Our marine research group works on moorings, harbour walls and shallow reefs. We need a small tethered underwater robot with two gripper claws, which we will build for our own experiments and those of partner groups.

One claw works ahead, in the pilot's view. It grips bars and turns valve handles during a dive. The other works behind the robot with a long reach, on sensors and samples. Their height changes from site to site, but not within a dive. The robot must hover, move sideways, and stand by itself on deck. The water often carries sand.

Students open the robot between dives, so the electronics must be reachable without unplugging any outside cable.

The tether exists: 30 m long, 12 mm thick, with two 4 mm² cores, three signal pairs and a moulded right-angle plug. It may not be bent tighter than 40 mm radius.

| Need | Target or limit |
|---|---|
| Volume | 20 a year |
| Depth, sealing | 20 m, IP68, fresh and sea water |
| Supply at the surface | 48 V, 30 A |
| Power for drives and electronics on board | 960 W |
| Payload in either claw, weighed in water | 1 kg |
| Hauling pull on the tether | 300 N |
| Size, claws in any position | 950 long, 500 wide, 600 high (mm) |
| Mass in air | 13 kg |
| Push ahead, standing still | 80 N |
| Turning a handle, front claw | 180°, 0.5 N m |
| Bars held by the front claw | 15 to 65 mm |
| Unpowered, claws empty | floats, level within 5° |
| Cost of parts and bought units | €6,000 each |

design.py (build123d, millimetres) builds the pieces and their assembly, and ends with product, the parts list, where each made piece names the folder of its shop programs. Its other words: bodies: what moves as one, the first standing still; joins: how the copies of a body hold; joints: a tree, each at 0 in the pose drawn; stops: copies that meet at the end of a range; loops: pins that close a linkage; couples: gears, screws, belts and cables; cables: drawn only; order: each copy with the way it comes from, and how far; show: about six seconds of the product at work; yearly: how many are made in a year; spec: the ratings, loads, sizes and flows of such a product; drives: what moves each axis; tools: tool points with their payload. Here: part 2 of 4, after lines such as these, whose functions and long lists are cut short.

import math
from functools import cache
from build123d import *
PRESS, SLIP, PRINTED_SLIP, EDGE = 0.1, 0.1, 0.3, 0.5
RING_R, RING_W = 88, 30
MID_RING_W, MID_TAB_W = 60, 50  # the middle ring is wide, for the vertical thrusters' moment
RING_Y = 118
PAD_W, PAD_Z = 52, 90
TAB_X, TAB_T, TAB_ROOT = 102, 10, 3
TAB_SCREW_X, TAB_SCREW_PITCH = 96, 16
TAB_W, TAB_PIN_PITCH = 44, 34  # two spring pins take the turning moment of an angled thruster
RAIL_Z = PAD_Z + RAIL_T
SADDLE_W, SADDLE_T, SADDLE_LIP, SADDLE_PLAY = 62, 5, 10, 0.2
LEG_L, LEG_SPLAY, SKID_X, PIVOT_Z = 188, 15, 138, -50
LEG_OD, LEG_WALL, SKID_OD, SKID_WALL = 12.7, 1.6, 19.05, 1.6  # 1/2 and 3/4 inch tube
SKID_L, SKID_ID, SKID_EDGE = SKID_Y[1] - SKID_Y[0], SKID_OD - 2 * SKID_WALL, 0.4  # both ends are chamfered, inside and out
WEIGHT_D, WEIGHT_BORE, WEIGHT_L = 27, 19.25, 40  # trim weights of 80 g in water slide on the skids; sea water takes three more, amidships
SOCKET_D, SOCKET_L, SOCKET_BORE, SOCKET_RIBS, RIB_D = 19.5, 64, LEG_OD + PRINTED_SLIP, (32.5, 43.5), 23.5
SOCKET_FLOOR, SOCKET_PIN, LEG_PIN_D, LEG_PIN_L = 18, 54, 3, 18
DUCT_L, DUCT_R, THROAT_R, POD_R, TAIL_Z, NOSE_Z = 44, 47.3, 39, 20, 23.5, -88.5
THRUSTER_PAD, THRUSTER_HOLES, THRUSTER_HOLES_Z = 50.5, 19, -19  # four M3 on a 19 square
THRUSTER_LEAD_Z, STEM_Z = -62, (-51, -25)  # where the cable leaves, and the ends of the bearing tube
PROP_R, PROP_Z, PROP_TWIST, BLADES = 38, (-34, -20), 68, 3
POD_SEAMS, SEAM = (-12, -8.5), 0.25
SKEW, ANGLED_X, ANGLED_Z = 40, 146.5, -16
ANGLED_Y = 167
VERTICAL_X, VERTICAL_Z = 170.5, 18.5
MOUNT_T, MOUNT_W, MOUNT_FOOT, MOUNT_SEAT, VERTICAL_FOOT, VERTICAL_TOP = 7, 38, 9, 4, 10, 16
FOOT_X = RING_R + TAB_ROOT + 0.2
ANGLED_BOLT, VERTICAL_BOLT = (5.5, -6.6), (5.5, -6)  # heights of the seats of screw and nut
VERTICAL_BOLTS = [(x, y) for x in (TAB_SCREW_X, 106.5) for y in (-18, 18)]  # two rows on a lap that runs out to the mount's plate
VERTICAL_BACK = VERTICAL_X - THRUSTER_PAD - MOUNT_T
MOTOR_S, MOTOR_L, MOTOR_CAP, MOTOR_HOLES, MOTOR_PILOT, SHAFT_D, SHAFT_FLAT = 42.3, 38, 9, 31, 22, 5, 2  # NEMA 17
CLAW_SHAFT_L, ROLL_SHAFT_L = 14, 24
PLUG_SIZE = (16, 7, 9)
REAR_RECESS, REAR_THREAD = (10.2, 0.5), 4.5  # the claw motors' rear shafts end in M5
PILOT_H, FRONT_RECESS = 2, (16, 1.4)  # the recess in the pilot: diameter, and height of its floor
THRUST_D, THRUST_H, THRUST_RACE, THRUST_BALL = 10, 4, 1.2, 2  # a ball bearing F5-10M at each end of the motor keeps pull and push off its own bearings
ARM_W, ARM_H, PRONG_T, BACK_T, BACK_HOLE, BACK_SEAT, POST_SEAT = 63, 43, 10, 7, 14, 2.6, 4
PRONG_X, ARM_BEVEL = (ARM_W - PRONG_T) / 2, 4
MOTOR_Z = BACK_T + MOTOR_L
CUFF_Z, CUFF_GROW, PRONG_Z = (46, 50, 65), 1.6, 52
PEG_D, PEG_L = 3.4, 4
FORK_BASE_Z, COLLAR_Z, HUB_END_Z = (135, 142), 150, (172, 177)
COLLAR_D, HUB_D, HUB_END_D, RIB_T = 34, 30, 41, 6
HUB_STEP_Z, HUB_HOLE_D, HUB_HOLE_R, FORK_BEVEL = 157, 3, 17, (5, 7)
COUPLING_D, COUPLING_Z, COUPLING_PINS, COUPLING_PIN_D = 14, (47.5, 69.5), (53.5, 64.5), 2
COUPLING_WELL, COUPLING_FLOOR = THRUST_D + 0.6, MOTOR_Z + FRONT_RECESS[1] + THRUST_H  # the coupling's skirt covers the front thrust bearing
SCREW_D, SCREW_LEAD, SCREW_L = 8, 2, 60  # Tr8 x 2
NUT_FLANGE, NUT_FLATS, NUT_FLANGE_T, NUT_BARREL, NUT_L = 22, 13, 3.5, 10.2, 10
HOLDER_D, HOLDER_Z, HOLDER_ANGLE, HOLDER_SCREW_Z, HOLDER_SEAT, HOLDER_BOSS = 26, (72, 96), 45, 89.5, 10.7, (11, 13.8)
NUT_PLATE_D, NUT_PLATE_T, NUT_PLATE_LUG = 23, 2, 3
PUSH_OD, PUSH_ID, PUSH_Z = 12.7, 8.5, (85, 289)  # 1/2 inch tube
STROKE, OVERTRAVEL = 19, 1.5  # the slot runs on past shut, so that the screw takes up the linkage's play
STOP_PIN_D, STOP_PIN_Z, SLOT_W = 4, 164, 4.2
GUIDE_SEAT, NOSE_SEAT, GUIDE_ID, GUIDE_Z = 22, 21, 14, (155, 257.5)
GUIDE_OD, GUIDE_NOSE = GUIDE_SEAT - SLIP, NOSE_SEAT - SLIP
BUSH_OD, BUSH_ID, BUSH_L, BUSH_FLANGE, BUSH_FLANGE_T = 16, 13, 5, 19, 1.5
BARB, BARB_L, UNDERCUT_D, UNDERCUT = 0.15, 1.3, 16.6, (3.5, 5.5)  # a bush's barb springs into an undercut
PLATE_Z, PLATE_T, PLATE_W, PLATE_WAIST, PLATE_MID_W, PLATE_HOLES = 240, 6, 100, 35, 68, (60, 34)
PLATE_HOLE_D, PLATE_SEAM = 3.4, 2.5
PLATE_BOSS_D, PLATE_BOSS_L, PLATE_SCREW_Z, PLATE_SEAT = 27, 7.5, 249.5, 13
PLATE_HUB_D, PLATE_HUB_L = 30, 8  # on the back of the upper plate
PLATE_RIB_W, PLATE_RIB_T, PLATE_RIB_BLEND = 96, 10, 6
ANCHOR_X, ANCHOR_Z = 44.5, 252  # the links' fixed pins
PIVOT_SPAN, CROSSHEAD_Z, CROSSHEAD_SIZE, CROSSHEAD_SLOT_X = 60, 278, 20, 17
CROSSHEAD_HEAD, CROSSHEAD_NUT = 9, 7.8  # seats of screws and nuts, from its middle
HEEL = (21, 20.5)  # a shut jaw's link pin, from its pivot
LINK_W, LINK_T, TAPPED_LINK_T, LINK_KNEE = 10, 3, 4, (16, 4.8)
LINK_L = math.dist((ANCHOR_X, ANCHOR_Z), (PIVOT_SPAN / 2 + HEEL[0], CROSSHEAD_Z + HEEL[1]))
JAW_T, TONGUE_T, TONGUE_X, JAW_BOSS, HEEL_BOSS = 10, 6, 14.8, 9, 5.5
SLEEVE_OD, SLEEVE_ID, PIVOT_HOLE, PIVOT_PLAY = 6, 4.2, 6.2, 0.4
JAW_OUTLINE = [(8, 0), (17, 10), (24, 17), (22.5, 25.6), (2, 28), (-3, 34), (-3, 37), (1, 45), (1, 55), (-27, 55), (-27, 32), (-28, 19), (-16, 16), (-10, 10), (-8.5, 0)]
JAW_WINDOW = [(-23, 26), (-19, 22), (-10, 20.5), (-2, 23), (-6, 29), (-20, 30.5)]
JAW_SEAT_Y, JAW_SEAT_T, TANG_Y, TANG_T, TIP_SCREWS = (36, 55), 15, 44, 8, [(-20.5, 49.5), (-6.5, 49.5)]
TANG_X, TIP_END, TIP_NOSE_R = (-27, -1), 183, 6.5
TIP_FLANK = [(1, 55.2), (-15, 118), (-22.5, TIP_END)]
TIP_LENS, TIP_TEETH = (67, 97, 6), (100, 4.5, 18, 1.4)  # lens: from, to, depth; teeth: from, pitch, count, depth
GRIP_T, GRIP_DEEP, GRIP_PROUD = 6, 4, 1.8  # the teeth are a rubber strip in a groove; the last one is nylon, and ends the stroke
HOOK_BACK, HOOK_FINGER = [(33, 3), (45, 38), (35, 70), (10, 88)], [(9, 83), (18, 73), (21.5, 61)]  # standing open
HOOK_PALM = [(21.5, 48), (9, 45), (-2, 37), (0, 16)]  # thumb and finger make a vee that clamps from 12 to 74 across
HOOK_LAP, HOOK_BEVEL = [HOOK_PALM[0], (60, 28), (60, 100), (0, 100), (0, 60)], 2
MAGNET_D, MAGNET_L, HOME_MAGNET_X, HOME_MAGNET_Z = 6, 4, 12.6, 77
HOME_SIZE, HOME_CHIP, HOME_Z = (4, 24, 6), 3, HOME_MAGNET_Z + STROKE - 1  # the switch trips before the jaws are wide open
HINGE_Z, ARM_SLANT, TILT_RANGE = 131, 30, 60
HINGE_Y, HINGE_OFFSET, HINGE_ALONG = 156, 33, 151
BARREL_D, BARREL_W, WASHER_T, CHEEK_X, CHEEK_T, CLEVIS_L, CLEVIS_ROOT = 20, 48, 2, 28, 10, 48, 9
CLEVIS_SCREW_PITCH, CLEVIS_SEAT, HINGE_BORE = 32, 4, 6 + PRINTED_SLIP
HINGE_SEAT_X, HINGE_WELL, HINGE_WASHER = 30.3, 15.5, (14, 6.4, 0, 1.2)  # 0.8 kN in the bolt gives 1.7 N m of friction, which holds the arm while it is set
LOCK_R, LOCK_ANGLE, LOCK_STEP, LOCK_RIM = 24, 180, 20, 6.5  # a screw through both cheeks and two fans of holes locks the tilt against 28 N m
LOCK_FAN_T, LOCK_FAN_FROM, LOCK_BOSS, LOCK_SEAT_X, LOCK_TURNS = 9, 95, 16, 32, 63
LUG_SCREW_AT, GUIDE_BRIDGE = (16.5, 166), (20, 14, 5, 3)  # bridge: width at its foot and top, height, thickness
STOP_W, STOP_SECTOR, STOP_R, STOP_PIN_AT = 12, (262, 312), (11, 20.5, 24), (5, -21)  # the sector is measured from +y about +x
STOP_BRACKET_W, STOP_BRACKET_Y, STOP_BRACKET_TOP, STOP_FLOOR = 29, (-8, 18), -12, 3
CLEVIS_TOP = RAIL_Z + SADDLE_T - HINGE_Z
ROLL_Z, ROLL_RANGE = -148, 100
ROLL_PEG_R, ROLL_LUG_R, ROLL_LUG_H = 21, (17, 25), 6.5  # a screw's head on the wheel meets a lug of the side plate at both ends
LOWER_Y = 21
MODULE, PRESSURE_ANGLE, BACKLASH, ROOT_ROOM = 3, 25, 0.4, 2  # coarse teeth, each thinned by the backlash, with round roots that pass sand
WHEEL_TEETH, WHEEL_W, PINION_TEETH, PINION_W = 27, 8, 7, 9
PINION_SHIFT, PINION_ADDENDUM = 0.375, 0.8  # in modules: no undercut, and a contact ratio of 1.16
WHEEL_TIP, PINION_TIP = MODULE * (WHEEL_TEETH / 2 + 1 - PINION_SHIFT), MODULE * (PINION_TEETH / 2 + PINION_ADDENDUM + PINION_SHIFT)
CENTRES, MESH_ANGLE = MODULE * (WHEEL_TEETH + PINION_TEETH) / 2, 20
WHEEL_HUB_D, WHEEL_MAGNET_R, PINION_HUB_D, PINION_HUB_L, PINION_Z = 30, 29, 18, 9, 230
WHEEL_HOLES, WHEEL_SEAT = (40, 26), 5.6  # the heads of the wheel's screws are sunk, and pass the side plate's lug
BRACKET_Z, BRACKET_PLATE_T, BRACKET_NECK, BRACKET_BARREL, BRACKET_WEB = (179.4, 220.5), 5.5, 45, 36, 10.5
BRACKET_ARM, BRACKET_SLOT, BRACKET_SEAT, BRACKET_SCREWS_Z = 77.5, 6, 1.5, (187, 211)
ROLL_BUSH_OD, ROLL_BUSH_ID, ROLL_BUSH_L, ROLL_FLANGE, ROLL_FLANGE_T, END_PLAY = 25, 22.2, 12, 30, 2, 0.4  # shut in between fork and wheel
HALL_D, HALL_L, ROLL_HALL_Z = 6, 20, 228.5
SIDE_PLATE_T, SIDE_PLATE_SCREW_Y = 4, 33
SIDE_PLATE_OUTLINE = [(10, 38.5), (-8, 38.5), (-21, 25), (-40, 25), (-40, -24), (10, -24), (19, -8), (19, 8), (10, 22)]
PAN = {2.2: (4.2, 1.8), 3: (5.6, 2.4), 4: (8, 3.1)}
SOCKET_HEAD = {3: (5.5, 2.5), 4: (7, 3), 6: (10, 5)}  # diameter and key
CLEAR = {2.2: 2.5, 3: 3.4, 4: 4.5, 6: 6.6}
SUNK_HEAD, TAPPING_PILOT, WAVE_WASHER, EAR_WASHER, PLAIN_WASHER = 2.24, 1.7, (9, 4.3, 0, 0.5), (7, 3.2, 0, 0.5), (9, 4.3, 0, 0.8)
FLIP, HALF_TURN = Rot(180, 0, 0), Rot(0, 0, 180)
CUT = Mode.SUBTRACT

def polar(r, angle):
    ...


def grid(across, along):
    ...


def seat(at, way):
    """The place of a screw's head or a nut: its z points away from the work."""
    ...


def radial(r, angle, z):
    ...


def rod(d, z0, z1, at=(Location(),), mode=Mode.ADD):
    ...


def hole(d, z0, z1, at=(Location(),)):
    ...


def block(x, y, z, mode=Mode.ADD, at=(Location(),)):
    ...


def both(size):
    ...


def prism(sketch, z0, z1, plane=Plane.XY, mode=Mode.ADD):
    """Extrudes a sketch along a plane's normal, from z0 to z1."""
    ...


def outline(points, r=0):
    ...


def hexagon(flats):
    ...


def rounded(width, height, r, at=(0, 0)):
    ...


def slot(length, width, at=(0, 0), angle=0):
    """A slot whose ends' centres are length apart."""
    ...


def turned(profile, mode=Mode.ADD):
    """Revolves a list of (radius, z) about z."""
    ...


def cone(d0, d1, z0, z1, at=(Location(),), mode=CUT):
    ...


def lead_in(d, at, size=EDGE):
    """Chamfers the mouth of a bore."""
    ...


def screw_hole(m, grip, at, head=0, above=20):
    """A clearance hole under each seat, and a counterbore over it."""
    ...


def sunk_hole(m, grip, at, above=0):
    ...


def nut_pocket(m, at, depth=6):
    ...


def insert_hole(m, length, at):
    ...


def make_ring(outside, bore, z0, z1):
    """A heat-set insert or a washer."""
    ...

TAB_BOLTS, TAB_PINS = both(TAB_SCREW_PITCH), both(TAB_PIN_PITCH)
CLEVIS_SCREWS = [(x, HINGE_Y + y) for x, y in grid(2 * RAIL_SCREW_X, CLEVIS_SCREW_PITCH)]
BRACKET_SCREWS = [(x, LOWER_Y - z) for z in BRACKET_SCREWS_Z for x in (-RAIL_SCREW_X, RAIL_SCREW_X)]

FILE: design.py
@cache
def make_strut(span):
    """A tube that bottoms in two sockets whose centres are span apart."""
    with BuildPart() as tube:
        add(make_ring(LEG_OD, LEG_OD - 2 * LEG_WALL, SOCKET_FLOOR, span - SOCKET_FLOOR))
        hole(LEG_PIN_D, *both(SOCKET_D), [Pos(0, 0, z) * Rot(0, 90, 0) for z in (SOCKET_PIN, span - SOCKET_PIN)])
    return tube.part


def make_leg():
    return make_strut(LEG_L)


def make_cross_tube():
    return make_strut(2 * SKID_X)


@cache
def make_skid():
    with BuildPart() as skid:
        add(make_ring(SKID_OD, SKID_ID, 0, SKID_L))
        chamfer(skid.edges().filter_by(GeomType.CIRCLE), SKID_EDGE)
    return skid.part


WEIGHT_SEAT = radial(SKID_OD / 2 + 4, 90, 0)


@cache
def make_trim_weight():
    with BuildPart() as weight:
        add(make_ring(WEIGHT_D, WEIGHT_BORE, *both(WEIGHT_L)))
        chamfer(weight.edges().filter_by(GeomType.CIRCLE), EDGE)
        hole(4, 1, -5, [WEIGHT_SEAT])
    return weight.part


# ================================================================ Thrusters and their mounts
def pad_seats(x):
    return [seat((x, y, THRUSTER_HOLES_Z + z), (1, 0, 0)) for y, z in grid(THRUSTER_HOLES, THRUSTER_HOLES)]


def ogive(points):
    """A streamlined body from its base's rim to its tip."""
    with BuildSketch() as sketch:
        with BuildLine():
            Spline(*points)
            Polyline(points[-1], (0, points[0][1]), points[0])
        make_face()
    revolve(Plane.XZ * sketch.sketch, Axis.Z)


@cache
def make_thruster_base():
    with BuildPart() as base:
        turned([(7, -58), (POD_R, -58), (POD_R, -45), (5, -45), (5, STEM_Z[1]), (3.8, STEM_Z[1]), (3.8, STEM_Z[0]), (7, STEM_Z[0])])
        for angle in range(0, 360, 90):
            prism(outline([(19, -57), (43, -42.5), (43, -36), (39, -36), (19, -45.5)]), *both(4), Plane.XZ.rotated((0, 0, angle)))
    return base.part


@cache
def make_thruster_duct():
    with BuildSketch() as wall:
        with BuildLine():
            Polyline((44.2, 0), (45.1, 0), (45.4, -2.5), (45, -2.6), (45, -3.2), (45.5, -3.3), (46.6, -21.5), (46.1, -21.6), (46.1, -22.4), (46.7, -22.5),
                     (DUCT_R, -34.5), (46.8, -34.6), (46.8, -35.4), (DUCT_R, -35.5), (47, -40))
            Spline((47, -40), (46.2, -43), (44.5, -DUCT_L), (41, -41.5), (THROAT_R, -34))
            Line((THROAT_R, -34), (THROAT_R, -19))
            Spline((THROAT_R, -19), (40.6, -9), (44.2, 0))
        make_face()
    with BuildSketch() as strut:
        Ellipse(5.5, 1.7)
    with BuildPart() as duct:
        revolve(Plane.XZ * wall.sketch, Axis.Z)
        rod(2 * POD_R, -16, -7)
        for z in POD_SEAMS:
            add(make_ring(2 * POD_R + 1, 2 * POD_R - 2 * SEAM, z - SEAM, z + SEAM), mode=CUT)
        ogive([(POD_R, -7), (19.2, -1.5), (16.2, 5), (10.6, 12.5), (5.2, 18.6), (0, TAIL_Z)])
        for angle in range(45, 360, 90):
            prism(strut.sketch, 17, 44, Plane(radial(0, angle, -9)))
        prism(rounded(28, 28, 5, (0, THRUSTER_HOLES_Z)), 43, THRUSTER_PAD, Plane.YZ)
        prism(slot(10, 11, (0, -33), 90), 44.5, THRUSTER_PAD, Plane.YZ)
        for angle in (90, 180, 270):  # lugs of the screws that hold the base's arms
            prism(outline([(45, -23), (47.2, -23), (48.4, -28), (48.4, -43), (45, -43)]), *both(11), Plane.XZ.rotated((0, 0, angle)))
            for z in (-28, -33):
                block((-SEAM, SEAM), both(11), (-SEAM, 1), CUT, [radial(48.4, angle, z)])
            head = radial(48.4, angle, -39)
            add(head * make_ring(5.5, 4.6, -0.8, 1), mode=CUT)
            prism(hexagon(2), -1.2, 0, Plane(head), CUT)
        hole(3, 0, -7, pad_seats(THRUSTER_PAD))
        add(make_thruster_base(), mode=CUT)
    return duct.part


@cache
def make_thruster_nose():
    with BuildPart() as nose:
        rod(2 * POD_R, -58, -64)
        ogive([(POD_R, -64), (18, -72.5), (12.5, -81.5), (5, -87), (0, NOSE_Z)])
        cone(14, 32, -74, -58)
    return nose.part


@cache
def make_thruster_stator():
    with BuildPart() as stator:  # nine wound teeth, overmoulded
        add(make_ring(27.4, 10, -44.5, -26))
        block((8, 14), both(1.5), (-44.5, -26), CUT, [Rot(0, 0, a) for a in range(0, 360, 40)])
    return stator.part


@cache
def make_thruster_bush():
    with BuildPart() as bush:
        turned([(3.05, 1), (5, 1), (5, 0), (3.8, 0), (3.8, -5), (3.05, -5)])
    return bush.part


@cache
def make_thruster_rotor():
    with BuildPart() as rotor:  # shaft, bell and twelve magnets
        turned([(0, -57.5), (3, -57.5), (3, -23.9), (6, -23.9), (6, -23), (16.5, -23), (16.5, -44), (18, -44), (18, -20), (0, -20)])
        block((14.2, 16.8), both(5.5), (-43, -27), at=[Rot(0, 0, a) for a in range(0, 360, 30)])
    return rotor.part


@cache
def make_propeller(hand):
    with BuildPart() as propeller:
        rod(2 * POD_R, -44, -17)
        for k in range(BLADES):
            turn = k * 360 / BLADES
            section = outline([polar(19, turn - 6), polar(PROP_R, turn - 2.5), polar(PROP_R, turn + 2.5), polar(19, turn + 6)])
            add(Solid.extrude_linear_with_rotation((Pos(0, 0, PROP_Z[0]) * section).face(), (0, 0, PROP_Z[0]), (0, 0, PROP_Z[1] - PROP_Z[0]), hand * PROP_TWIST))
        hole(36, -44, -20)
    return propeller.part


def angled_thruster(side):
    """An angled thruster at the bow, from the middle of its ring."""
    across, along = polar(1, SKEW)
    return Plane(origin=(side * ANGLED_X, RING_Y - ANGLED_Y, ANGLED_Z), x_dir=(-side * across, along, 0), z_dir=(-side * along, -across, 0)).location


VERTICAL_THRUSTER = Pos(VERTICAL_X, 0, VERTICAL_Z) * HALF_TURN


@cache
def make_angled_mount():
    """Its origin lies on the hull's axis, in the middle of its ring."""
    place, back = angled_thruster(1), THRUSTER_PAD + MOUNT_T
    corner = lambda x, z: tuple((place * Pos(x, 0, z)).position)[:2]
    face = Plane(place * Plane.YZ.location)
    with BuildSketch() as plate:
        with Locations((0, THRUSTER_HOLES_Z)):
            Circle(MOUNT_W / 2)
            Rectangle(MOUNT_FOOT - ANGLED_Z, MOUNT_W, align=(Align.MAX, Align.CENTER))
    with BuildPart() as mount:
        rib = outline([(back - 1, ANGLED_Z - 1), (back + 16, ANGLED_Z - 1), (back + 16, ANGLED_Z + 7), (back - 1, 14)])
        prism(rib, THRUSTER_HOLES_Z - 2, THRUSTER_HOLES_Z + 2, Plane(place))
        block((0, TAB_X + SADDLE_PLAY), both(2 * RING_W), (0, -RING_R), CUT)
        prism(plate.sketch, THRUSTER_PAD, back, face)
        prism(outline([(FOOT_X, -TAB_W / 2), (TAB_X, -TAB_W / 2), corner(THRUSTER_PAD, 0), corner(THRUSTER_PAD, -MOUNT_W), corner(back, -MOUNT_W), (TAB_X, TAB_W / 2), (FOOT_X, TAB_W / 2)]), 0, MOUNT_FOOT)
        screw_hole(3, MOUNT_SEAT, [place * s for s in pad_seats(THRUSTER_PAD + MOUNT_SEAT)], 6, MOUNT_T - MOUNT_SEAT)
        screw_hole(4, MOUNT_FOOT, [Pos(TAB_SCREW_X, y, ANGLED_BOLT[0]) for y in TAB_BOLTS], 7.5)
        hole(LEG_PIN_D, 0, MOUNT_FOOT, [Pos(TAB_SCREW_X, y) for y in TAB_PINS])
    return mount.part


@cache
def make_mirrored_mount():
    with BuildPart() as mount:
        add(mirror(make_angled_mount(), Plane.YZ, mode=Mode.PRIVATE))
    return mount.part


@cache
def make_vertical_mount():
    """Its origin lies on the hull's axis, in the middle of its ring."""
    back, face, low = VERTICAL_BACK, VERTICAL_BACK + MOUNT_T, -VERTICAL_TOP - 1
    gusset = outline([(FOOT_X, -VERTICAL_FOOT), (FOOT_X, 6), (back + 1, VERTICAL_TOP), (face, VERTICAL_TOP), (face, low), (back, low), (TAB_X, -VERTICAL_FOOT)])
    with BuildPart() as mount:
        prism(gusset, *both(MID_RING_W), Plane.XZ)
        inside = both(MID_TAB_W + 2 * SADDLE_PLAY)
        block((FOOT_X, back), inside, (0, VERTICAL_TOP), CUT)
        block((FOOT_X, back), inside, (-VERTICAL_FOOT, low), CUT)
        screw_hole(3, MOUNT_SEAT, [VERTICAL_THRUSTER * s for s in pad_seats(THRUSTER_PAD + MOUNT_SEAT)], 6, face - FOOT_X)
        screw_hole(4, VERTICAL_FOOT, [Pos(*at) for at in VERTICAL_BOLTS])
        nut_pocket(4, [Pos(*at, VERTICAL_BOLT[1]) * FLIP for at in VERTICAL_BOLTS])
    return mount.part


# ================================================================ Claw drive
def motor_section(bevel):
    with BuildSketch() as sketch:
        Rectangle(MOTOR_S, MOTOR_S)
        chamfer(sketch.vertices(), bevel)
    return sketch.sketch


@cache
def make_stepper():
    """The front face lies on z = 0; both ends are tapped."""
    with BuildPart() as motor:
        prism(motor_section(4), -MOTOR_CAP, 0)
        prism(motor_section(7), MOTOR_CAP - MOTOR_L, -MOTOR_CAP)
        prism(motor_section(4), -MOTOR_L, MOTOR_CAP - MOTOR_L)
        rod(MOTOR_PILOT, 0, PILOT_H)
        hole(*FRONT_RECESS, PILOT_H)
        hole(26.4, MOTOR_CAP - MOTOR_L - 1, 1 - MOTOR_CAP)
        hole(SHAFT_D + SLIP, -MOTOR_L, PILOT_H)
        hole(REAR_RECESS[0], -MOTOR_L, REAR_RECESS[1] - MOTOR_L)
        for x, y in grid(MOTOR_HOLES, MOTOR_HOLES):
            hole(3, 0, -7, [Pos(x, y), Pos(x, y, -MOTOR_L) * FLIP])
    return motor.part


@cache
def make_stepper_rotor(front, rear):
    with BuildPart() as rotor:
        rod(SHAFT_D, -MOTOR_L - rear, front)
        chamfer(rotor.edges().filter_by(GeomType.CIRCLE), 0.3)
        rod(26, MOTOR_CAP - MOTOR_L, -MOTOR_CAP)
        block(both(SHAFT_D), (SHAFT_FLAT, SHAFT_D), (3, front), CUT)
        if rear:
            hole(COUPLING_PIN_D, *both(COUPLING_D), [Pos(0, 0, -MOTOR_Z) * COUPLING_SEATS[0]])
    return rotor.part


PLUG_Y, PLUG_Z = -(MOTOR_S + PLUG_SIZE[1]) / 2, 2 - MOTOR_L


@cache
def make_stepper_plug():
    width, high, length = PLUG_SIZE
    with BuildPart() as plug:
        block(both(width), (PLUG_Y - high / 2, PLUG_Y + high / 2), (PLUG_Z, PLUG_Z + length))
        chamfer(plug.edges().group_by(Axis.Y)[0], 0.6)
        block(both(width), (PLUG_Y - high / 2, PLUG_Y - high / 2 + 1), (PLUG_Z + length / 2, PLUG_Z + length), CUT)
        hole(1.4, -1, 0, [Pos(x, PLUG_Y, PLUG_Z + length) for x in (-4.5, -1.5, 1.5, 4.5)])  # the poles lie under the potting
    return plug.part


MOTOR_SEATS = [Pos(x, y, BACK_SEAT) * FLIP for x, y in grid(MOTOR_HOLES, MOTOR_HOLES)]
POST_SEATS = [Pos(x, 0, POST_SEAT) * FLIP for x in (-PRONG_X, PRONG_X)]
COUPLING_SEATS = [Pos(0, 0, z) * Rot(-90, 0, 0) for z in COUPLING_PINS]
SHAFT_END = MOTOR_Z + CLAW_SHAFT_L
THRUST_SEATS = [Pos(0, 0, BACK_T + REAR_RECESS[1]) * FLIP, Pos(0, 0, MOTOR_Z + FRONT_RECESS[1])]  # the nut behind draws the coupling onto the front bearing, and takes up the play of both
BALL_R = (SHAFT_D + THRUST_D) / 4


@cache
def make_thrust_race():
    """The washer that stands still, with the caged balls."""
    with BuildPart() as race:
        add(make_ring(THRUST_D, SHAFT_D + 0.2, 0, THRUST_RACE))
        add(Pos(0, 0, THRUST_H / 2) * make_ring(THRUST_D, SHAFT_D + 0.2, *both(0.5)))
        with Locations((0, 0, THRUST_H / 2)), PolarLocations(BALL_R, 8):
            Sphere(THRUST_BALL / 2)
    return race.part


@cache
def make_thrust_washer():
    with BuildPart() as washer:
        add(make_ring(THRUST_D - 0.2, SHAFT_D, THRUST_H - THRUST_RACE, THRUST_H))
        with Locations((0, 0, THRUST_H / 2)):
            Torus(BALL_R, THRUST_BALL / 2 + 0.02, mode=CUT)
    return washer.part


def arm_flank(side):
    """The outer face of plate, post and prong, bevelled on the side of the motor's plug."""
    return [(side * (ARM_W / 2 - ARM_BEVEL), -ARM_H / 2), (side * ARM_W / 2, ARM_BEVEL - ARM_H / 2), (side * ARM_W / 2, ARM_H / 2)][::side]


def arm_section():
    return outline(arm_flank(1) + arm_flank(-1), 1)


@cache
def make_motor_plate():
    with BuildPart() as plate:
        prism(arm_section(), 0, BACK_T)
        hole(BACK_HOLE, 0, BACK_T)
        screw_hole(3, BACK_T, MOTOR_SEATS, 7.5)
        screw_hole(4, BACK_T, POST_SEATS, 7.4)
        hole(PEG_D + PRINTED_SLIP, 0, BACK_T, [Pos(*at) for at in grid(2 * PRONG_X, MOTOR_HOLES)])
    return plate.part


def prong_section(side, grow=0):
    with BuildSketch() as sketch:
        add(outline(arm_flank(side) + [(side * (ARM_W / 2 - PRONG_T), -side * y) for y in both(ARM_H)], 1))
        if grow:
            offset(amount=grow)
    return sketch.sketch


@cache
def make_motor_post(side=1):
    plain, cuff = prong_section(side), prong_section(side, CUFF_GROW)
    with BuildPart() as post:
        prism(plain, BACK_T, CUFF_Z[0])
        loft([Pos(0, 0, CUFF_Z[0]) * plain, Pos(0, 0, CUFF_Z[1]) * cuff])
        prism(cuff, CUFF_Z[1], CUFF_Z[2])
        prism(cuff - prong_section(side, CUFF_GROW - SEAM), PRONG_Z - 3 * SEAM, PRONG_Z - SEAM, mode=CUT)
        prism(prong_section(side, PRINTED_SLIP / 2), PRONG_Z, CUFF_Z[2], mode=CUT)
        rod(PEG_D, BACK_T - PEG_L, BACK_T, [Pos(side * PRONG_X, y) for y in both(MOTOR_HOLES)])
        chamfer(post.edges().group_by(Axis.Z)[0], 0.5)
        hole(CLEAR[4], BACK_T, PRONG_Z, [Pos(side * PRONG_X, 0)])
    return post.part


def make_mirrored_post():
    return make_motor_post(-1)


HOME_SEAT = Pos(PRONG_X - PRONG_T / 2, 0, HOME_Z)
PRONG_SEATS = [Pos(x, 0, PRONG_Z) * FLIP for x in (-PRONG_X, PRONG_X)]
STOP_PIN = Pos(0, 0, STOP_PIN_Z) * Rot(0, 90, 0)
ARM_ON_HINGE = Rot(180 + ARM_SLANT, 0, 0) * HALF_TURN * Pos(0, HINGE_OFFSET, -HINGE_ALONG)
HINGE_PLANE = Plane(ARM_ON_HINGE.inverse() * Plane.YZ.location)


def fork_body():
    inner, (rear, front) = PRONG_X - PRONG_T / 2, FORK_BASE_Z
    prism(arm_section(), CUFF_Z[2] + 1, front)
    prism(rounded(2 * inner, 2 * (rear - PRONG_Z), 6, (0, PRONG_Z)), *both(ARM_H), Plane.XZ, CUT)
    for side in (1, -1):
        prism(prong_section(side), PRONG_Z, CUFF_Z[2] + 1)
    turned([(0, front), (COLLAR_D / 2 + 2, front), (COLLAR_D / 2, front + 2), (COLLAR_D / 2, COLLAR_Z), (HUB_D / 2 + 1, COLLAR_Z + 1), (HUB_D / 2 + 1, HUB_STEP_Z),
            (HUB_D / 2, HUB_STEP_Z + 1), (HUB_D / 2, HUB_END_Z[0] - 2), (HUB_D / 2 + 2, HUB_END_Z[0]), (HUB_END_D / 2, HUB_END_Z[0]), (HUB_END_D / 2, HUB_END_Z[1]), (0, HUB_END_Z[1])])
    prism(outline([(-ARM_H / 2, front), (ARM_H / 2, front), (ARM_H / 2, front + 8), (HUB_D / 2 - 1, front + 20), (1 - HUB_D / 2, front + 20), (-ARM_H / 2, front + 8)]), *both(RIB_T), Plane.YZ)
    prism(outline([(-PRONG_X, front), (PRONG_X, front), (HUB_D / 2 - 1, front + 17), (1 - HUB_D / 2, front + 17)]), *both(RIB_T), Plane.XZ)


def fork_holes():
    hole(PUSH_OD + 1.3, FORK_BASE_Z[0], GUIDE_Z[0])
    hole(BUSH_OD, FORK_BASE_Z[0], FORK_BASE_Z[0] + BUSH_L + 1)
    hole(UNDERCUT_D, *UNDERCUT, [Pos(0, 0, FORK_BASE_Z[0])])
    lead_in(BUSH_OD, [Pos(0, 0, FORK_BASE_Z[0]) * FLIP])
    hole(GUIDE_SEAT, GUIDE_Z[0], HUB_END_Z[1])
    cone(PUSH_OD, GUIDE_SEAT, GUIDE_Z[0] - 0.3 * (GUIDE_SEAT - PUSH_OD), GUIDE_Z[0])
    lead_in(GUIDE_SEAT, [Pos(0, 0, HUB_END_Z[1])])
    hole(STOP_PIN_D, *both(HUB_END_D), [STOP_PIN])
    hole(HUB_HOLE_D, HUB_END_Z[0] - 2, HUB_END_Z[1], [Pos(*polar(HUB_HOLE_R, angle)) for angle in range(45, 360, 90)])
    insert_hole(4, 8, PRONG_SEATS)
    block((0, HOME_SIZE[0]), (-ARM_H / 2, HOME_CHIP + PRINTED_SLIP), both(HOME_SIZE[2] + PRINTED_SLIP), CUT, [HOME_SEAT])


@cache
def make_lower_fork():
    with BuildPart() as fork:
        fork_body()
        fork_holes()
    return fork.part


def sector(r, angles):
    return outline([polar(r[0], angles[0]), polar(r[1], angles[0]), polar(r[1], angles[1]), polar(r[0], angles[1])])


LOCK_HOLES = [Pos(*polar(LOCK_R, LOCK_ANGLE - tilt)) for tilt in range(0, TILT_RANGE + 1, LOCK_STEP)]
LUG_SEAT = Pos(*polar(*LUG_SCREW_AT), STOP_W / 2)


def lock_fan():
    with BuildSketch() as fan:
        Circle(LOCK_R + LOCK_RIM)
        Polygon((0, 0), polar(2 * LOCK_R, LOCK_FAN_FROM), polar(2 * LOCK_R, LOCK_ANGLE), align=None, mode=Mode.INTERSECT)
        with Locations(Rot(0, 0, LOCK_ANGLE)):
            add(slot(LOCK_R, 2 * LOCK_RIM, (LOCK_R / 2, 0)))
    return fan.sketch


@cache
def make_upper_fork():
    (rear, front), (foot, top, high, thick) = FORK_BASE_Z, GUIDE_BRIDGE
    web = outline([(-ARM_H / 2 + 2, rear), (-HINGE_OFFSET - 4, HINGE_ALONG - 9), (-HINGE_OFFSET, HINGE_ALONG + 9), (-ARM_H / 2, HINGE_ALONG + 9), (-8, HINGE_ALONG + 2), (0, front), (0, rear)])
    on_web = Plane(origin=(0, -ARM_H / 2 + 2, rear), x_dir=(1, 0, 0), z_dir=(0, rear + 9 - HINGE_ALONG, ARM_H / 2 - HINGE_OFFSET - 6)).location
    with BuildPart() as fork:
        fork_body()
        for side in (1, -1):
            prism(outline([(side * x, y) for x, y in ((ARM_W / 2 - FORK_BEVEL[0], -ARM_H / 2), (ARM_W / 2, -ARM_H / 2), (ARM_W / 2, FORK_BEVEL[1] - ARM_H / 2))]), rear - 7, front, mode=CUT)
        rod(BARREL_D, *both(BARREL_W), [HINGE_PLANE.location])
        prism(web, *both(STOP_W + 8), Plane.YZ)
        block(both(2 * SEAM), (0, 10), (-EDGE, 1), CUT, [on_web])
        block(both(STOP_W + 8), (5 - SEAM, 5 + SEAM), (-EDGE, 1), CUT, [on_web])
        prism(outline([(-foot / 2, rear), (-top / 2, rear - high), (top / 2, rear - high), (foot / 2, rear)]), ARM_H / 2 - 2 - thick, ARM_H / 2 - 2, Plane.XZ)
        block(both(top - 3), (-ARM_H / 2, thick + 2 - ARM_H / 2), (rear - high / 2, rear), CUT)
        for x in ((-BARREL_W / 2, LOCK_FAN_T - BARREL_W / 2), (BARREL_W / 2 - LOCK_FAN_T, BARREL_W / 2)):
            prism(web, *x, Plane.YZ)
            prism(lock_fan(), *x, HINGE_PLANE)
        level = STOP_SECTOR[0] - TILT_RANGE
        prism(outline([polar(8, level - 55), *(polar(STOP_R[1], level - back) for back in (55, 36, 18, 0)), polar(8, level)]), *both(STOP_W), HINGE_PLANE)
        prism(sector((8, STOP_R[1]), (STOP_SECTOR[1], STOP_SECTOR[1] + 48)), *both(STOP_W), HINGE_PLANE)
        hole(HINGE_BORE, *both(BARREL_W), [HINGE_PLANE.location * at for at in (Location(), *LOCK_HOLES)])
        hole(TAPPING_PILOT, 0, -8, [HINGE_PLANE.location * LUG_SEAT])
        hole(PAN[2.2][0] + PRINTED_SLIP, 0, (BARREL_W - STOP_W) / 2, [HINGE_PLANE.location * LUG_SEAT])
        fork_holes()
    return fork.part


@cache
def make_coupling():
    """Two cross pins carry torque and grip from the lead screw to the motor's shaft; a push goes through the well's floor into the front thrust bearing."""
    with BuildPart() as coupling:
        rod(COUPLING_D, *COUPLING_Z)
        chamfer(coupling.edges().filter_by(GeomType.CIRCLE), EDGE)
        hole(COUPLING_WELL, COUPLING_Z[0], COUPLING_FLOOR)
        hole(SHAFT_D, COUPLING_FLOOR, SHAFT_END)
        hole(SCREW_D, SHAFT_END, COUPLING_Z[1])
        hole(COUPLING_PIN_D, *both(COUPLING_D), COUPLING_SEATS)
    return coupling.part

@cache
def make_lead_screw():
    with BuildPart() as screw:
        rod(SCREW_D, 0, SCREW_L)
        chamfer(screw.edges().filter_by(GeomType.CIRCLE), 0.6)
        hole(COUPLING_PIN_D, *both(COUPLING_D), [Pos(0, 0, -SHAFT_END) * COUPLING_SEATS[1]])
    return screw.part


def nut_flange(grow=0):
    with BuildSketch() as sketch:
        Circle(NUT_FLANGE / 2 + grow)
        Rectangle(NUT_FLATS + 2 * grow, 2 * NUT_FLANGE, rotation=HOLDER_ANGLE, mode=Mode.INTERSECT)
    return sketch.sketch


@cache
def make_lead_nut():
    with BuildPart() as nut:
        prism(nut_flange(), -NUT_FLANGE_T, 0)
        rod(NUT_BARREL, 0, -NUT_L)
        hole(SCREW_D, 0, -NUT_L)
    return nut.part


def holder_seats(r):
    return [radial(r, HOLDER_ANGLE + turn, HOLDER_SCREW_Z) for turn in (0, 180)]


HOME_MAGNET = radial(HOME_MAGNET_X - MAGNET_L, 0, HOME_MAGNET_Z)


@cache
def make_nut_holder():
    """The nut's flange pulls on the solid rear wall to grip, and pushes on the tube's end to open."""
    rear, front = HOLDER_Z
    with BuildPart() as holder:
        rod(HOLDER_D, rear, front)
        chamfer(holder.edges().sort_by(Axis.Z)[-1], 1)
        rod(HOLDER_BOSS[0], 0, HOLDER_BOSS[1], holder_seats(0))
        prism(nut_flange(PRINTED_SLIP / 2), PUSH_Z[0] - NUT_FLANGE_T, front, mode=CUT)
        hole(NUT_BARREL + PRINTED_SLIP, rear, front)
        lead_in(NUT_BARREL + PRINTED_SLIP, [Pos(0, 0, PUSH_Z[0] - NUT_FLANGE_T)])
        insert_hole(4, 4, holder_seats(HOLDER_SEAT))
        hole(PAN[4][0] + 0.5, 0, HOLDER_D / 2, holder_seats(HOLDER_SEAT))
        hole(MAGNET_D + PRINTED_SLIP, 0, 2 * MAGNET_L, [HOME_MAGNET])
    return holder.part


@cache
def make_nut_plate():
    """It shuts the nut's pocket, and its two lugs centre the push tube."""
    front = HOLDER_Z[1]
    with BuildPart() as plate:
        prism(nut_flange(), front - NUT_PLATE_LUG, front)
        block(both(HOLDER_D), both(PUSH_ID), (front - NUT_PLATE_LUG, front), CUT, [Rot(0, 0, HOLDER_ANGLE)])
        rod(NUT_PLATE_D, front, front + NUT_PLATE_T)
        hole(PUSH_OD + PRINTED_SLIP, front - NUT_PLATE_LUG, front + NUT_PLATE_T)
    return plate.part


SLOT_CENTRES, SLOT_Z = STROKE + OVERTRAVEL + STOP_PIN_D - SLOT_W, STOP_PIN_Z - (STROKE - OVERTRAVEL) / 2


@cache
def make_push_tube():
    with BuildPart() as tube:
        rod(PUSH_OD, *PUSH_Z)
        chamfer(tube.edges().filter_by(GeomType.CIRCLE), EDGE)
        hole(PUSH_ID, *PUSH_Z)
        hole(4 + SLIP, 0, -PUSH_OD / 2, holder_seats(PUSH_OD / 2))  # the screws' tips stand in these as dogs
        hole(SLEEVE_ID, *both(PUSH_OD), [Pos(0, 0, CROSSHEAD_Z) * Rot(90, 0, 0)])
        prism(slot(SLOT_CENTRES, SLOT_W, (0, SLOT_Z), 90), *both(PUSH_OD), Plane.YZ, CUT)
    return tube.part


def plate_seats(r):
    return [radial(r, angle, PLATE_SCREW_Z) for angle in (90, 270)]


def guide_profile():
    """The outside and the bore, each from the front to the rear."""
    (rear, front), r, nose, bore, seat_r = GUIDE_Z, GUIDE_OD / 2, GUIDE_NOSE / 2, GUIDE_ID / 2, BUSH_OD / 2
    floor = front - UNDERCUT[1]
    return ([(nose - EDGE, front), (nose, front - EDGE), (nose, PLATE_Z), (r, PLATE_Z), (r, rear + EDGE), (r - EDGE, rear)],
            [(seat_r + 0.4, front), (seat_r, front - 0.4), (seat_r, floor), (bore, floor), (bore, rear)])


@cache
def make_guide_tube():
    outside, bore = guide_profile()
    with BuildPart() as tube:
        turned(outside + bore[::-1])
        hole(UNDERCUT_D, *UNDERCUT, [Pos(0, 0, GUIDE_Z[1]) * FLIP])
        hole(STOP_PIN_D, *both(GUIDE_OD), [STOP_PIN])
        hole(3, 0, -GUIDE_NOSE / 2, plate_seats(GUIDE_NOSE / 2))
    return tube.part


def bush_profile(outside, bore, length, flange, flange_t, barb=0):
    """A flanged bush that is pressed in: the flange seats on z = 0."""
    r = (outside + PRESS) / 2
    catch = [(r, BARB_L - length), (r + barb, BARB_L - length)] if barb else []
    return [(bore / 2 + 0.3, flange_t), (flange / 2, flange_t), (flange / 2, 0), (r, 0), *catch, (r + barb, 1 - length), (r - 0.3, -length), (bore / 2, -length), (bore / 2, flange_t - 0.3)]


SLIDE_BUSH = (BUSH_OD, BUSH_ID, BUSH_L, BUSH_FLANGE, BUSH_FLANGE_T, BARB)
ROLL_BUSH = (ROLL_BUSH_OD, ROLL_BUSH_ID, ROLL_BUSH_L, ROLL_FLANGE, ROLL_FLANGE_T)


@cache
def make_slide_bush():
    with BuildPart() as bush:
        turned(bush_profile(*SLIDE_BUSH))
    return bush.part


# ================================================================ Claw head
def heel_at(travel):
    """Where the right jaw's link pin stands when the crosshead has moved so far out."""
    anchor, pivot, arm = complex(ANCHOR_X, ANCHOR_Z), complex(PIVOT_SPAN / 2, CROSSHEAD_Z + travel), math.hypot(*HEEL)
    span = abs(pivot - anchor)
    along = (LINK_L ** 2 - arm ** 2 + span ** 2) / (2 * span)
    heel = anchor + (pivot - anchor) / span * complex(along, -math.sqrt(LINK_L ** 2 - along ** 2))
    return heel.real, heel.imag


def jaw_angle(travel):
    x, z = heel_at(travel)
    return math.degrees(math.atan2(x - PIVOT_SPAN / 2, z - CROSSHEAD_Z - travel) - math.atan2(*HEEL))


def across_claw(x, z, y=0):
    """A place on a pin of the linkage; its z points to the screws' heads."""
    return Pos(x, y, z) * Rot(-90, 0, 0)


WHEEL_SEATS = [Pos(*at, PLATE_Z) * FLIP for at in grid(*WHEEL_HOLES)]
CROSSHEAD_PINS = (-PIVOT_SPAN / 2, 0, PIVOT_SPAN / 2)


def claw_plate_body():
    front = PLATE_Z + PLATE_T
    with BuildSketch() as shape:
        RectangleRounded(PLATE_MID_W, ARM_H, 3)
        RectangleRounded(PLATE_W, PLATE_WAIST, 13)
    with BuildSketch() as seam:
        Rectangle(2 * PLATE_W, 2 * ARM_H)
        offset(shape.sketch, -2 * SEAM, kind=Kind.INTERSECTION, mode=CUT)
    prism(shape.sketch, PLATE_Z, front)
    prism(seam.sketch, PLATE_Z + PLATE_SEAM, PLATE_Z + PLATE_SEAM + 3 * SEAM, mode=CUT)
    rod(PLATE_BOSS_D, front, front + PLATE_BOSS_L)
    for side in (1, -1):
        prism(outline([(side * (ANCHOR_X - 12), front), (side * (ANCHOR_X + HEEL_BOSS), front), (side * (ANCHOR_X + HEEL_BOSS), ANCHOR_Z), (side * (ANCHOR_X - 4), ANCHOR_Z + 3.5)]), *both(TONGUE_T), Plane.XZ)
        rod(2 * HEEL_BOSS, *both(TONGUE_T), [across_claw(side * ANCHOR_X, ANCHOR_Z)])
        hole(PIVOT_HOLE, *both(TONGUE_T), [across_claw(side * ANCHOR_X, ANCHOR_Z)])
    hole(NOSE_SEAT, PLATE_Z, front + PLATE_BOSS_L)
    sunk_hole(3, PLATE_SEAT, plate_seats(PLATE_SEAT), 2)
    hole(PLATE_HOLE_D, PLATE_Z, front, [Pos(*at) for at in grid(*PLATE_HOLES)])


@cache
def make_claw_plate():
    """The lower claw's plate, which the wheel backs."""
    with BuildPart() as plate:
        claw_plate_body()
        insert_hole(3, 4, WHEEL_SEATS)
    return plate.part


@cache
def make_ribbed_claw_plate():
    """The upper claw's plate: a hub and a rib on its back carry the links' thrust into the guide tube."""
    rear, r, reach = PLATE_Z - PLATE_HUB_L, PLATE_HUB_D / 2, PLATE_RIB_W / 2
    with BuildSketch() as back:
        Circle(r)
        Rectangle(PLATE_RIB_W, PLATE_RIB_T)
        fillet(back.vertices().filter_by_position(Axis.X, -r, r), PLATE_RIB_BLEND)
    with BuildPart() as plate:
        prism(back.sketch, rear, PLATE_Z)
        prism(outline([(-reach, PLATE_Z), (-r, rear), (r, rear), (reach, PLATE_Z)]), *both(ARM_H), Plane.XZ, Mode.INTERSECT)
        hole(GUIDE_SEAT, rear, PLATE_Z)
        lead_in(GUIDE_SEAT, [Pos(0, 0, rear) * FLIP])
        claw_plate_body()
    return plate.part


@cache
def make_crosshead():
    size = CROSSHEAD_SIZE
    with BuildPart() as crosshead:
        prism(slot(PIVOT_SPAN, size), *both(size), Plane.XZ)
        for side in (1, -1):
            block((side * CROSSHEAD_SLOT_X, side * PIVOT_SPAN), both(JAW_T + PIVOT_PLAY), both(size), CUT)
        hole(PUSH_OD + PRINTED_SLIP, *both(size))
        lead_in(PUSH_OD + PRINTED_SLIP, [turn * Pos(0, 0, size / 2) for turn in (Location(), FLIP)])
        heads = [across_claw(x, 0, CROSSHEAD_HEAD) for x in CROSSHEAD_PINS]
        hole(4 + PRINTED_SLIP, 0, -size, heads)
        hole(PAN[4][0] + 0.5, 0, 2, heads)
        nut_pocket(4, [across_claw(x, 0, -CROSSHEAD_NUT) * FLIP for x in CROSSHEAD_PINS])
    return crosshead.part


LINK_PINS = [(0, 0), (LINK_L, 0)]


def link_shape():
    with BuildSketch() as sketch:
        for pin in LINK_PINS:
            run = Vector(LINK_KNEE) - Vector(pin)
            add(slot(run.length, LINK_W, tuple(Vector(pin) + run / 2), math.degrees(math.atan2(run.Y, run.X))))
    return sketch.sketch


@cache
def make_link(bore=SLEEVE_ID, thick=LINK_T):
    with BuildPart() as link:
        prism(link_shape(), *both(thick))
        hole(bore, *both(thick), [Pos(*at) for at in LINK_PINS])
    return link.part


def make_tapped_link():
    return make_link(4, TAPPED_LINK_T)


def make_link_sleeve():
    return make_ring(SLEEVE_OD, SLEEVE_ID, *both(TONGUE_T + PIVOT_PLAY))


def make_jaw_sleeve():
    return make_ring(SLEEVE_OD, SLEEVE_ID, *both(JAW_T + PIVOT_PLAY))


def jaw_root(turn):
    """Pivot boss and heel of a jaw that stands open by so many degrees."""
    heel = [turn * Pos(*HEEL)]
    rod(2 * JAW_BOSS, *both(JAW_T))
    rod(2 * HEEL_BOSS, *both(JAW_T), heel)
    for side in (1, -1):
        block((TONGUE_X, 2 * HEEL[0]), (0, HEEL[1] + HEEL_BOSS + 1), (side * TONGUE_T / 2, side * JAW_T), CUT, [turn])
    hole(PIVOT_HOLE, *both(JAW_T), [Location(), *heel])


@cache
def make_jaw():
    with BuildPart() as jaw:
        prism(outline(JAW_OUTLINE), *both(JAW_SEAT_T))
        for side in (1, -1):
            block(both(PIVOT_SPAN), (0, JAW_SEAT_Y[0]), (side * JAW_T / 2, side * JAW_SEAT_T), CUT)
        prism(outline(JAW_WINDOW, 1.5), *both(JAW_T), mode=CUT)
        block(both(PIVOT_SPAN), (TANG_Y, JAW_SEAT_Y[1]), both(TANG_T + PRINTED_SLIP), CUT)
        jaw_root(Location())
        screw_hole(4, JAW_SEAT_T, [Pos(*at, JAW_SEAT_T / 2) for at in TIP_SCREWS])
    return jaw.part


GRIP_X, GRIP_END = 0.05 - PIVOT_SPAN / 2, TIP_TEETH[0] + (TIP_TEETH[2] - 1) * TIP_TEETH[1]


def teeth(numbers):
    start, pitch, _, deep = TIP_TEETH
    return [(GRIP_X + x, start + (k + along) * pitch) for k in numbers for x, along in ((0, 0), (deep, 0.45), (0, 0.9))]


def grip_shape():
    return outline([(GRIP_X, TIP_LENS[1]), (GRIP_X + GRIP_DEEP, TIP_LENS[1]), (GRIP_X + GRIP_DEEP, GRIP_END), (GRIP_X, GRIP_END), *teeth(range(TIP_TEETH[2] - 1))[::-1]])


@cache
def make_grip_strip():
    with BuildPart() as strip:
        prism(grip_shape(), *both(GRIP_T))
    return strip.part


@cache
def make_tip():
    (lens_from, lens_to, lens), root = TIP_LENS, TIP_FLANK[0][1]
    with BuildSketch() as shape:
        with BuildLine():
            ThreePointArc(*TIP_FLANK)
            Polyline(TIP_FLANK[-1], (GRIP_X - JAW_T, TIP_END), (GRIP_X - JAW_T, root), TIP_FLANK[0])
        make_face()
        fillet(shape.vertices().group_by(Axis.Y)[-1].sort_by(Axis.X)[-1], TIP_NOSE_R)
    with BuildSketch() as bite:
        with BuildLine():
            ThreePointArc((GRIP_X, lens_to), (GRIP_X + lens, (lens_from + lens_to) / 2), (GRIP_X, lens_from))
            Polyline((GRIP_X, lens_to), *teeth([TIP_TEETH[2] - 1]), (GRIP_X, TIP_END + 1), (-PIVOT_SPAN, TIP_END + 1), (-PIVOT_SPAN, root), (GRIP_X + 0.8, root), (GRIP_X, lens_from))
        make_face()
    with BuildPart() as tip:
        prism(shape.sketch, *both(JAW_T))
        chamfer([e for e in tip.edges().filter_by(Plane.XY) if e.center().Y > root + 1 and e.center().X > GRIP_X - JAW_T + 1], 1.4)
        prism(bite.sketch, *both(JAW_T), mode=CUT)
        block((-PIVOT_SPAN, GRIP_X + GRIP_PROUD), ((lens_from + lens_to) / 2, GRIP_END - 1), both(JAW_T), CUT)
        block((-PIVOT_SPAN, GRIP_X + GRIP_DEEP), (lens_to, GRIP_END), both(GRIP_T + SLIP), CUT)
        block(TANG_X, (TANG_Y + 0.2, root), both(TANG_T))
        hole(4 + PRINTED_SLIP, *both(TANG_T), [Pos(*at) for at in TIP_SCREWS])
    return tip.part


@cache
def make_hook_jaw():
    """Drawn standing open; two of them cross at their half-thick ends."""
    with BuildSketch() as shape:
        with BuildLine():
            Spline(*HOOK_BACK)
            ThreePointArc(HOOK_BACK[-1], (7.4, 86), HOOK_FINGER[0])
            ThreePointArc(*HOOK_FINGER)
            Polyline(HOOK_FINGER[-1], *HOOK_PALM, (-8, 3), (5, -6), (29, -5), HOOK_BACK[0])
        make_face()
    back = HOOK_BACK[1][0]
    with BuildPart() as jaw:
        prism(shape.sketch, *both(JAW_T))
        prism(outline(HOOK_LAP), -JAW_T, PIVOT_PLAY / 2, mode=CUT)
        prism(outline([(back - 2 * HOOK_BEVEL, PIVOT_PLAY / 2), (back + 1, PIVOT_PLAY / 2), (back + 1, HOOK_BEVEL)]), -HOOK_LAP[2][1], -HOOK_PALM[2][1], Plane.XZ, CUT)
        jaw_root(Rot(0, 0, -jaw_angle(STROKE)))
    return jaw.part


# ================================================================ Clevis of the upper claw: its origin lies on the hinge
HINGE_SEATS = [Rot(0, side * 90, 0) * Pos(0, 0, HINGE_SEAT_X) for side in (1, -1)]
HINGE_HEAD, HINGE_NUT = (place * Pos(0, 0, HINGE_WASHER[-1]) for place in HINGE_SEATS)
LOCK_AXIS = Pos(0, *polar(LOCK_R, LOCK_ANGLE))
LOCK_HEAD, LOCK_INSERT = LOCK_AXIS * Rot(0, 90, 0) * Pos(0, 0, LOCK_SEAT_X), LOCK_AXIS * Rot(0, -90, 0) * Pos(0, 0, CHEEK_X + CHEEK_T)
CLEVIS_SEATS = [Pos(x, y - HINGE_Y, RAIL_Z + CLEVIS_SEAT - HINGE_Z) for x, y in CLEVIS_SCREWS]
STOP_SEAT = Pos(0, STOP_PIN_AT[0], CLEVIS_TOP + STOP_FLOOR)
STOP_CROSS_PIN = Pos(0, *STOP_PIN_AT) * Rot(0, 90, 0)


def saddle_section():
    """A channel over a rail whose outer face lies on y = 0."""
    with BuildSketch() as sketch:
        add(rounded(SADDLE_W, SADDLE_T + SADDLE_LIP, 1.5, (0, (SADDLE_T - SADDLE_LIP) / 2)))
        Rectangle(PAD_W + 2 * SADDLE_PLAY, SADDLE_LIP, align=(Align.CENTER, Align.MAX), mode=CUT)
    return sketch.sketch


@cache
def make_clevis():
    r, end, low, outer = BARREL_D / 2, CLEVIS_L / 2, PAD_Z - HINGE_Z, CHEEK_X + CHEEK_T
    with BuildSketch() as cheek:
        with BuildLine():
            ThreePointArc((-LOCK_R - r, 0), Vector(-LOCK_R, 0) + polar(r, 135), (-LOCK_R, r))
            Line((-LOCK_R, r), (0, r))
            ThreePointArc((0, r), polar(r, 45), (r, 0))
            TangentArc((r, 0), (end, CLEVIS_TOP), tangent=(0, -1))
            Polyline((end, CLEVIS_TOP), (end, low), (-end, low), (-end, CLEVIS_TOP))
            TangentArc((-LOCK_R - r, 0), (-end, CLEVIS_TOP), tangent=(0, -1))
        make_face()
    with BuildPart() as clevis:
        prism(cheek.sketch, -outer, outer, Plane.YZ)
        chamfer([e for face in clevis.faces().filter_by(Axis.X) for e in face.edges()], 1.2)
        prism(rounded(2 * CHEEK_X, 2 * HINGE_Z, CLEVIS_ROOT, (0, CLEVIS_TOP + HINGE_Z)), -CLEVIS_L, CLEVIS_L, Plane.XZ, CUT)
        block(both(PAD_W + 2 * SADDLE_PLAY), (-end, end), (low, RAIL_Z - HINGE_Z), CUT)
        prism(Pos(0, RAIL_Z - HINGE_Z) * saddle_section(), -end, end, Plane.XZ)
        screw_hole(4, CLEVIS_SEAT, CLEVIS_SEATS, PAN[4][0] + 0.5)
        screw_hole(4, STOP_FLOOR + SADDLE_T, [STOP_SEAT])
        hole(LEG_PIN_D + 1.5, -outer, outer, [STOP_CROSS_PIN])  # way for the pin and its punch
        rod(BARREL_D - 1, 0, BARREL_W / 2 + WASHER_T - HINGE_SEAT_X, HINGE_SEATS)
        hole(HINGE_BORE, 0, -HINGE_SEAT_X, HINGE_SEATS)
        hole(HINGE_WELL, 0, CHEEK_T, HINGE_SEATS)
        rod(LOCK_BOSS, 0, BARREL_W / 2 + PRINTED_SLIP - HINGE_SEAT_X, [LOCK_AXIS * place for place in HINGE_SEATS])
        hole(HINGE_BORE, 0, -2 * outer, [LOCK_HEAD])
        hole(SOCKET_HEAD[6][0] + PRINTED_SLIP, 0, CHEEK_T, [LOCK_HEAD])
        insert_hole(6, 8, [LOCK_INSERT])
    return clevis.part


def make_friction_washer():
    return make_ring(BARREL_D, HINGE_BORE, *both(WASHER_T))


@cache
def make_stop_bracket():
    half, top = STOP_BRACKET_W / 2, STOP_BRACKET_TOP
    with BuildPart() as bracket:
        prism(outline([(4 - half, CLEVIS_TOP), (half - 4, CLEVIS_TOP), (half, CLEVIS_TOP + 6), (half, top), (-half, top), (-half, CLEVIS_TOP + 6)]), -STOP_BRACKET_Y[1], -STOP_BRACKET_Y[0], Plane.XZ)
        chamfer(bracket.edges().group_by(Axis.Z)[-1], 2)
        block(both(STOP_W + 2 * SADDLE_PLAY), STOP_BRACKET_Y, (CLEVIS_TOP + STOP_FLOOR, 0), CUT)
        sunk_hole(4, STOP_FLOOR, [STOP_SEAT])
        hole(LEG_PIN_D, -half, half, [STOP_CROSS_PIN])
    return bracket.part


@cache
def make_stop_block():
    floor = CLEVIS_TOP + STOP_FLOOR
    (near, _, far), (first, last) = STOP_R, STOP_SECTOR
    with BuildPart() as stop:
        prism(outline([(STOP_BRACKET_Y[0], floor), (STOP_BRACKET_Y[0], floor + 2), polar(far + 1, first), polar(near + 0.5, first), polar(near + 0.5, last), polar(far, last), (polar(far, last)[0], floor)]), *both(STOP_W), Plane.YZ)
        hole(LEG_PIN_D, *both(STOP_W), [STOP_CROSS_PIN])
    return stop.part


# ================================================================ Roll drive, in the lower claw's coordinates
MESH = Rot(0, 0, MESH_ANGLE) * Pos(CENTRES, 0)
ROLL_MOTOR_Z = BRACKET_Z[1] - BRACKET_PLATE_T
ROLL_MOTOR_SEATS = [MESH * Pos(*at, BRACKET_Z[1] - BRACKET_SEAT) for at in grid(MOTOR_HOLES, MOTOR_HOLES)]
RAIL_UNDERSIDE = -RAIL_Z - ROLL_Z
BRACKET_SEATS = [across_claw(x, LOWER_Y - y, RAIL_UNDERSIDE) for x, y in BRACKET_SCREWS]
SIDE_PLATE_SEAT = Pos(0, SIDE_PLATE_SCREW_Y, BRACKET_Z[1])
WHEEL_MAGNET = Pos(-WHEEL_MAGNET_R, 0)
ROLL_HALL = WHEEL_MAGNET * Pos(0, 0, ROLL_HALL_Z)
PINION_SEAT = radial(SHAFT_FLAT + 6, 90, -PINION_HUB_L / 2)
ROLL_PEG = Pos(ROLL_PEG_R, 0, -WHEEL_W) * FLIP


@cache
def make_roll_bracket():
    (rear, front), neck, under = BRACKET_Z, BRACKET_NECK / 2, RAIL_UNDERSIDE - SADDLE_T
    with BuildSketch() as face:
        with Locations((0, 0)):
            Rectangle(BRACKET_NECK, under + 1, align=(Align.CENTER, Align.MIN))
        Circle(neck)
        add(Rot(0, 0, MESH_ANGLE) * rounded(BRACKET_ARM, ARM_H + 1, 4, (BRACKET_ARM / 2, 0)))
        fillet([v for v in face.vertices() if abs(v.X - neck) < 1e-3 and 20 < v.Y < under], 5)
    with BuildPart() as bracket:
        prism(face.sketch, ROLL_MOTOR_Z, front)
        prism(Pos(0, RAIL_UNDERSIDE) * HALF_TURN * saddle_section(), rear, front)
        rod(BRACKET_BARREL, rear, front)
        for side in (1, -1):
            prism(outline([(side * x, y) for x, y in ((neck - 1 - BRACKET_WEB, 0), (BRACKET_BARREL / 2 - 1, -2), (neck - 1, 14), (neck - 1, under + 1), (neck - 1 - BRACKET_WEB, under + 1))]), rear, front)
        hole(ROLL_BUSH_OD, rear, front)
        lead_in(ROLL_BUSH_OD, [Pos(0, 0, front), Pos(0, 0, rear) * FLIP])
        hole(MOTOR_PILOT + 2 * SLIP, ROLL_MOTOR_Z, ROLL_MOTOR_Z + 2.3, [MESH])  # the motor's pilot sets the gears' centres
        lead_in(MOTOR_PILOT + 2 * SLIP, [MESH * Pos(0, 0, ROLL_MOTOR_Z) * FLIP])
        prism(MESH * slot(2 * BRACKET_SLOT, SHAFT_D + 1.5), ROLL_MOTOR_Z, front, mode=CUT)
        for place in ROLL_MOTOR_SEATS:
            prism(slot(BRACKET_SLOT / 2, CLEAR[3]), BRACKET_SEAT - BRACKET_PLATE_T, 0, Plane(place), CUT)
            prism(slot(BRACKET_SLOT / 2, PAN[3][0] + 0.5), 0, BRACKET_SEAT, Plane(place), CUT)
        insert_hole(4, 6, BRACKET_SEATS)
        insert_hole(3, BRACKET_PLATE_T, [SIDE_PLATE_SEAT])
    return bracket.part


@cache
def make_roll_bush():
    with BuildPart() as bush:
        turned(bush_profile(*ROLL_BUSH))
    return bush.part


@cache
def make_side_plate():
    rear, (inner, outer) = BRACKET_Z[1], ROLL_LUG_R
    first, top = ROLL_RANGE + math.degrees(math.asin(SOCKET_HEAD[4][0] / 2 / ROLL_PEG_R)), rear + SIDE_PLATE_T + ROLL_LUG_H
    with BuildPart() as plate:
        prism(outline(SIDE_PLATE_OUTLINE, 4), rear, rear + SIDE_PLATE_T)
        revolve(Rot(0, 0, first) * (Plane.XZ * outline([(inner, rear), (outer, rear), (outer, top), (inner, top)])), Axis.Z, 360 - 2 * first)
        rod(HALL_D + 5, 0, rear - ROLL_HALL_Z, [ROLL_HALL])
        hole(HALL_D + PRINTED_SLIP, 0, -HALL_L, [ROLL_HALL])
        hole(ROLL_FLANGE + 0.4, rear, rear + SIDE_PLATE_T)
        screw_hole(3, SIDE_PLATE_T, [Pos(0, 0, SIDE_PLATE_T) * SIDE_PLATE_SEAT])
    return plate.part


def gear_section(teeth, shift, tip, root):
    """Involute teeth with fully rounded roots; the middle of a tooth lies on +x."""
    pitch, pressure = MODULE * teeth / 2, math.radians(PRESSURE_ANGLE)
    base = pitch * math.cos(pressure)
    thick = MODULE * (math.pi / 2 + 2 * shift * math.tan(pressure)) - BACKLASH
    start = math.pi / teeth - thick / (2 * pitch) - (math.tan(pressure) - pressure)
    rolls = [math.sqrt((tip / base) ** 2 - 1) * math.sqrt(k / 6) for k in range(7)]
    flank = [polar(base * math.hypot(1, roll), math.degrees(start + roll - math.atan(roll))) for roll in rolls]  # of the gap on +x
    foot = (min(flank[0][0], root + flank[0][1]), flank[0][1])
    with BuildLine() as gap:
        for side in (-1, 1):
            points = [(x, side * y) for x, y in (foot, *flank)]
            if foot != flank[0]:
                Line(*points[:2])
            for k in (1, 3, 5):
                ThreePointArc(*points[k:k + 3])
        ThreePointArc(foot, (root, 0), (foot[0], -foot[1]))
        ThreePointArc(flank[-1], polar(tip, 180 / teeth), Vector(flank[-1][0], -flank[-1][1]).rotate(Axis.Z, 360 / teeth))
    return Face(Wire([Rot(0, 0, (k + 0.5) * 360 / teeth) * edge for k in range(teeth) for edge in gap.edges()]))


def wheel_section():
    return gear_section(WHEEL_TEETH, -PINION_SHIFT, WHEEL_TIP, CENTRES - PINION_TIP - ROOT_ROOM)


def pinion_section():
    return gear_section(PINION_TEETH, PINION_SHIFT, PINION_TIP, CENTRES - WHEEL_TIP - ROOT_ROOM)
